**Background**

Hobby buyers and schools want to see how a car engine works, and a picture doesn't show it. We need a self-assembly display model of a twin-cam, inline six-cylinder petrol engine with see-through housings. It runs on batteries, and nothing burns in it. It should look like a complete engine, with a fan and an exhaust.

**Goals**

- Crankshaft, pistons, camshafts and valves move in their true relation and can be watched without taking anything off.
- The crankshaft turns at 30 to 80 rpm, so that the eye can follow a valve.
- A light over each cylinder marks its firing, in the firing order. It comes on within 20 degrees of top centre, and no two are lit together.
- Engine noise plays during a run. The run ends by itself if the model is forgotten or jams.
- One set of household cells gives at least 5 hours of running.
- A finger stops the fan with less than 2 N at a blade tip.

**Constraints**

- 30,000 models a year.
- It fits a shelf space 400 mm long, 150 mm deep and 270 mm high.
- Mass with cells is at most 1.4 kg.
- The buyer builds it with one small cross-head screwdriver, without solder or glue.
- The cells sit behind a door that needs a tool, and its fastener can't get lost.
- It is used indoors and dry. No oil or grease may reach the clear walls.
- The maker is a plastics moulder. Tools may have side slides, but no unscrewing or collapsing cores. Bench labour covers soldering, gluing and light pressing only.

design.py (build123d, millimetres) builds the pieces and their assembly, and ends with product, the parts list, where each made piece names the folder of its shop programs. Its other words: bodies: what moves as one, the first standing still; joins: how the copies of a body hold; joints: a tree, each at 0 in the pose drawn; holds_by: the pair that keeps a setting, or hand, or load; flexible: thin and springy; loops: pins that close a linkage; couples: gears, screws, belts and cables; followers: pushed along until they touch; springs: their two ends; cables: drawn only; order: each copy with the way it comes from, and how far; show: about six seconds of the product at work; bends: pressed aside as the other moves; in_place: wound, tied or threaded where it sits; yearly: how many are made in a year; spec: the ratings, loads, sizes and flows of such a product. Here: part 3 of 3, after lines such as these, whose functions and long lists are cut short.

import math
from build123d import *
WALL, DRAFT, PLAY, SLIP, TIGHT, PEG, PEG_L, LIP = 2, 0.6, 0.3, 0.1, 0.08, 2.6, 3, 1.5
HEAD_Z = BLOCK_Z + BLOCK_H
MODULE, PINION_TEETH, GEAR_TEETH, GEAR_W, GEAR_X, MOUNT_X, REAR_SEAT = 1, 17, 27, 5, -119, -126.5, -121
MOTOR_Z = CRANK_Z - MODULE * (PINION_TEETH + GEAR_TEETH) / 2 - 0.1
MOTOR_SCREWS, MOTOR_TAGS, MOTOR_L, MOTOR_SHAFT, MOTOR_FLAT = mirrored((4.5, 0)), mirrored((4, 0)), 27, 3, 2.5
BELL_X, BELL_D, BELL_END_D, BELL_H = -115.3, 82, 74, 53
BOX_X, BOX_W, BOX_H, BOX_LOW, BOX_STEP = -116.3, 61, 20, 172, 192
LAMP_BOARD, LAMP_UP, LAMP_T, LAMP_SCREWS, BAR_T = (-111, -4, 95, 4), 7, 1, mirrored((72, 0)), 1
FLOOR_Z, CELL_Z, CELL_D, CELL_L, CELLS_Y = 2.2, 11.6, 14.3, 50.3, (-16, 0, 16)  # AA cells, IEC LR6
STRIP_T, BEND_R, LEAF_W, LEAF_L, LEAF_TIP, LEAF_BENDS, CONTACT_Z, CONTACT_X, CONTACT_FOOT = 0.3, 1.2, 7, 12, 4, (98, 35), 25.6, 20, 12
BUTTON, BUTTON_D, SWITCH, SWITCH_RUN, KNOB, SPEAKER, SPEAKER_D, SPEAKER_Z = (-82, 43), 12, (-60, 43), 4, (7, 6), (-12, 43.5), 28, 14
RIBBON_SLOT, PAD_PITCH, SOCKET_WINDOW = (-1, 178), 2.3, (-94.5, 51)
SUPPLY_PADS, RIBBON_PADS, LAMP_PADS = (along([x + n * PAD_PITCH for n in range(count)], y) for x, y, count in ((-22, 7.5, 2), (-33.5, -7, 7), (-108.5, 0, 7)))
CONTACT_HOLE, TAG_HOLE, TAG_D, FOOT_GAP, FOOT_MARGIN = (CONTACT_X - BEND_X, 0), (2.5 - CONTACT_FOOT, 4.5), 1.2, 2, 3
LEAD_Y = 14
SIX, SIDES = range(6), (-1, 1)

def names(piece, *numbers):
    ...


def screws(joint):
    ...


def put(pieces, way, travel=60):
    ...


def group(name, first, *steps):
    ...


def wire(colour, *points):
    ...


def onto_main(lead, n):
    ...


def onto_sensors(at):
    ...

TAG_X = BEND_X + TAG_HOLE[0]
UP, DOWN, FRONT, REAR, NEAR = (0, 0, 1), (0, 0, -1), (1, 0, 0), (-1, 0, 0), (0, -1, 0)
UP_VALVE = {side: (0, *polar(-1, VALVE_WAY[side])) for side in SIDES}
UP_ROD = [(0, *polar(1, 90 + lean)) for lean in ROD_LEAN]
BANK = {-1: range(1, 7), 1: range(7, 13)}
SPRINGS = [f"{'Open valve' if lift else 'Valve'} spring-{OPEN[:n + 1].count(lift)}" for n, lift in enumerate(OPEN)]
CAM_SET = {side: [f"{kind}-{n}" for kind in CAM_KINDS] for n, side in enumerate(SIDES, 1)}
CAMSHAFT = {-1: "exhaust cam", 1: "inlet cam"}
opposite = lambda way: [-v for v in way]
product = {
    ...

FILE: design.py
    "cables": [  # all soldered by the maker; the leads of motor and lamps plug into the stand. Plugs, slack and knots are left out
        wire("red", (-TAG_X, CELLS_Y[0] - TAG_HOLE[1], CONTACT_Z), (-28, -21, 27), (-38, -12, 24), (-50, 22, 22), *onto_main("battery", 0)),
        wire("black", (TAG_X, CELLS_Y[2] + TAG_HOLE[1], CONTACT_Z), (8, 23.5, 26.5), (-10, 24.5, 23.5), (-42, 25, 22), *onto_main("battery", 1)),
        *[wire(colour, (SPEAKER[0] + 3 * n - 1.5, SPEAKER[1] - 9, SPEAKER_Z - 3.8), (-20, 31 - 2 * n, 8.5), (-33, 30 - 2 * n, 12), *onto_main("speaker", n)) for n, colour in enumerate(("red", "black"))],
        *[wire(colour, *onto_main("motor", n)[::-1], (-110, 40 + n, 36), (-115, 20 + n, 48), (BELL_X - 1, LEAD_Y - 0.5 + n, 57), (-132, 11 + n, 62), (-150, 11 + n, 66), (-160, 2 * y + 2, 68), (MOUNT_X - WALL - MOTOR_L, y, MOTOR_Z))
          for n, (colour, (y, _)) in enumerate(zip(("red", "black"), MOTOR_TAGS))],
        *[wire(colour, *onto_main("lamps", n)[::-1], (-110, 49 + n, 45), (-118, 46 + n, 95), (-118, 32 + n, 135), (-118, 11 + n, 160),
               (BOX_X - 1, LEAD_Y / 2 - 0.5 + n, BOX_LOW), (-122, -2 + 2 * n, 187), *onto_sensors(SUPPLY_PADS[n])) for n, colour in enumerate(("red", "black"))],
        *[wire("grey", *onto_sensors(RIBBON_PADS[n])[::-1], *[(end, RIBBON_SLOT[0], RIBBON_SLOT[1] + 1 + n) for end in (-120, -112)],
               (x, y, HEAD_Z + LAMP_UP + 6), (x, y, HEAD_Z + LAMP_UP + LAMP_T)) for n, (x, y) in enumerate(LAMP_PADS)],
    ],
    "order": [
        {"put": ["Stand-1"]},
        put("Loudspeaker-1", DOWN),

        group("controls", ["Main board-1"], put(["Slide switch-1", "Slide switch lever-1"], UP), put(["Tactile switch-1", "Tactile switch stem-1"], UP), put(["Switch knob-1", "Start button-1"], UP)),
        put("@controls", DOWN), put(screws("main board"), DOWN),
        put("Sump-1", UP), put(screws("sump"), DOWN), put("Pan-1", UP), put(screws("pan"), UP),
        group("battery bay", ["Floor-1"], put("Door insert-1", UP), put(names("Battery contact", 1, 2) + names("Battery link", 1, 2), UP), put(names("Contact screw", 1, 2, 3, 4), UP)),
        put("@battery bay", DOWN), put(screws("floor"), DOWN),
        *[group(f"piston {k + 1}", [f"Connecting rod-{k + 1}"], put(f"Piston pin-{k + 1}", FRONT), put(f"Piston half-{2 * k + 1}", FRONT), put(f"Piston half-{2 * k + 2}", REAR)) for k in SIX],
        group("crank", ["Crankshaft-1"], *[step for k in SIX for step in (
            put(f"@piston {k + 1}", UP_ROD[k], 80), put(f"Bearing cap-{k + 1}", opposite(UP_ROD[k])), put(screws(f"cap {k + 1}"), opposite(UP_ROD[k])))]),
        group("short block", ["Crankcase-1"], put("@crank", UP), put(names("Bearing cap", 7, 8, 9), UP, 80), *[put(screws(f"cap {n}"), UP, 80) for n in (7, 8, 9)],
              put("Cylinder block-1", UP, 80), put(screws("block"), UP)),  # off the pan, so that a finger can guide each piston from below
        put("@short block", UP), put(screws("crankcase"), UP),
        group("head", ["Cylinder head-1"], put("Lamp board-1", UP, 70), put("Lamp bar-1", UP, 70), put(screws("lamps"), UP, 70),
              put("Valve carrier-1", UP, 70), put("Valve carrier-2", UP, 70), put(screws("carriers"), UP),
              *[step for side in SIDES for step in (put(names("Valve", *BANK[side]), opposite(UP_VALVE[side])),
                                                    put([SPRINGS[n - 1] for n in BANK[side]], UP_VALVE[side]), put(names("Tappet", *BANK[side]), UP_VALVE[side]))]),
        put("@head", UP), put(screws("head"), UP, 80),
        group("rotor", ["Rotor-1"], put("Magnet-1", REAR)),
        *[step for n, side in enumerate(SIDES, 1) for step in (
            group(CAMSHAFT[side], [f"Cam rod-{n}"], put(f"Cam sprocket-{n}", FRONT), *[put(cam, REAR, 260) for cam in CAM_SET[side]], *[put("@rotor", REAR)] * (side > 0)),
            put(f"@{CAMSHAFT[side]}", UP), {"put": [f"Cam caps-{n}"], "path": [[3 * v for v in UP_VALVE[side]], [0, 0, 40]]}, put(screws(f"cam caps {side}"), UP_VALVE[side]))],
        put("Crank sprocket-1", FRONT), {"put": ["Timing belt-1"], "in_place": "wound"},  # endless: slipped on slack, with the cams pinned and the notch at its pointer
        put("Idler-1", FRONT), put("Idler bush-1", FRONT), put(screws("tensioner"), FRONT),
        put("Timing cover-1", FRONT), put(screws("timing cover"), FRONT),
        put("Crank pulley-1", FRONT), put(screws("crank pulley"), FRONT), group("fan", ["Fan pulley-1"], put("Fan-1", FRONT)), put("@fan", FRONT),
        {"put": ["Fan belt-1"], "in_place": "wound"},  # endless: hung on the fan pulley before that goes on, then stretched over the other
        put("Fan washer-1", FRONT), put(screws("fan"), FRONT),
        put("Crank gear-1", REAR), put(screws("crank gear"), REAR),
        group("drive", ["Motor mount-1"], put(["Gear motor-1", "Gear motor shaft-1"], REAR), put(names("Motor screw", 1, 2), FRONT), put("Pinion-1", FRONT)),
        put("@drive", REAR), put(screws("motor mount"), REAR), put("Bell housing-1", REAR), put(screws("bell"), REAR),
        group("sensors", ["Sensor box-1"], put("Sensor board-1", FRONT), put(screws("sensor board"), FRONT)),
        put("@sensors", REAR), put(screws("sensor box"), REAR),
        put("Top cover-1", UP), put(screws("top cover"), UP),
        put("Manifold strip-1", NEAR), put(screws("strip"), NEAR),
        group("manifold", ["Manifold inner-1"], put("Manifold outer-1", NEAR), put(screws("tails"), opposite(NEAR))), put("@manifold", NEAR), put(names("Manifold screw", 1, 2, 3), NEAR),
        put(names("Cell", 1, 2, 3), DOWN), {"put": ["Door-1"], "path": [[3, 0, 0], [0, 0, -20]]}, put("Door screw-1", DOWN),
    ],
    "spec": {
        "volts": 4.5, "watts": 1.5, "run_hours": 6, "size": [340, 130, None],
        "work": [{"drive": "motor", "by": "motor", "out": "crank", "travel": 360 * PINION_TEETH / GEAR_TEETH, "rated": 30}],  # the N20's steady torque; it turns nothing but the model itself
    },
    "show": [
        {"move": {"power switch": SWITCH_RUN}, "seconds": 0.4},
        {"move": {"start": 0.25}, "seconds": 0.2},
        {"move": {"start": 0}, "light": True, "seconds": 0.2},  # the lamps flash in firing order
        {"move": {"motor": 1440 * GEAR_TEETH / PINION_TEETH}, "seconds": 5.2, "steady": True},
    ],
}
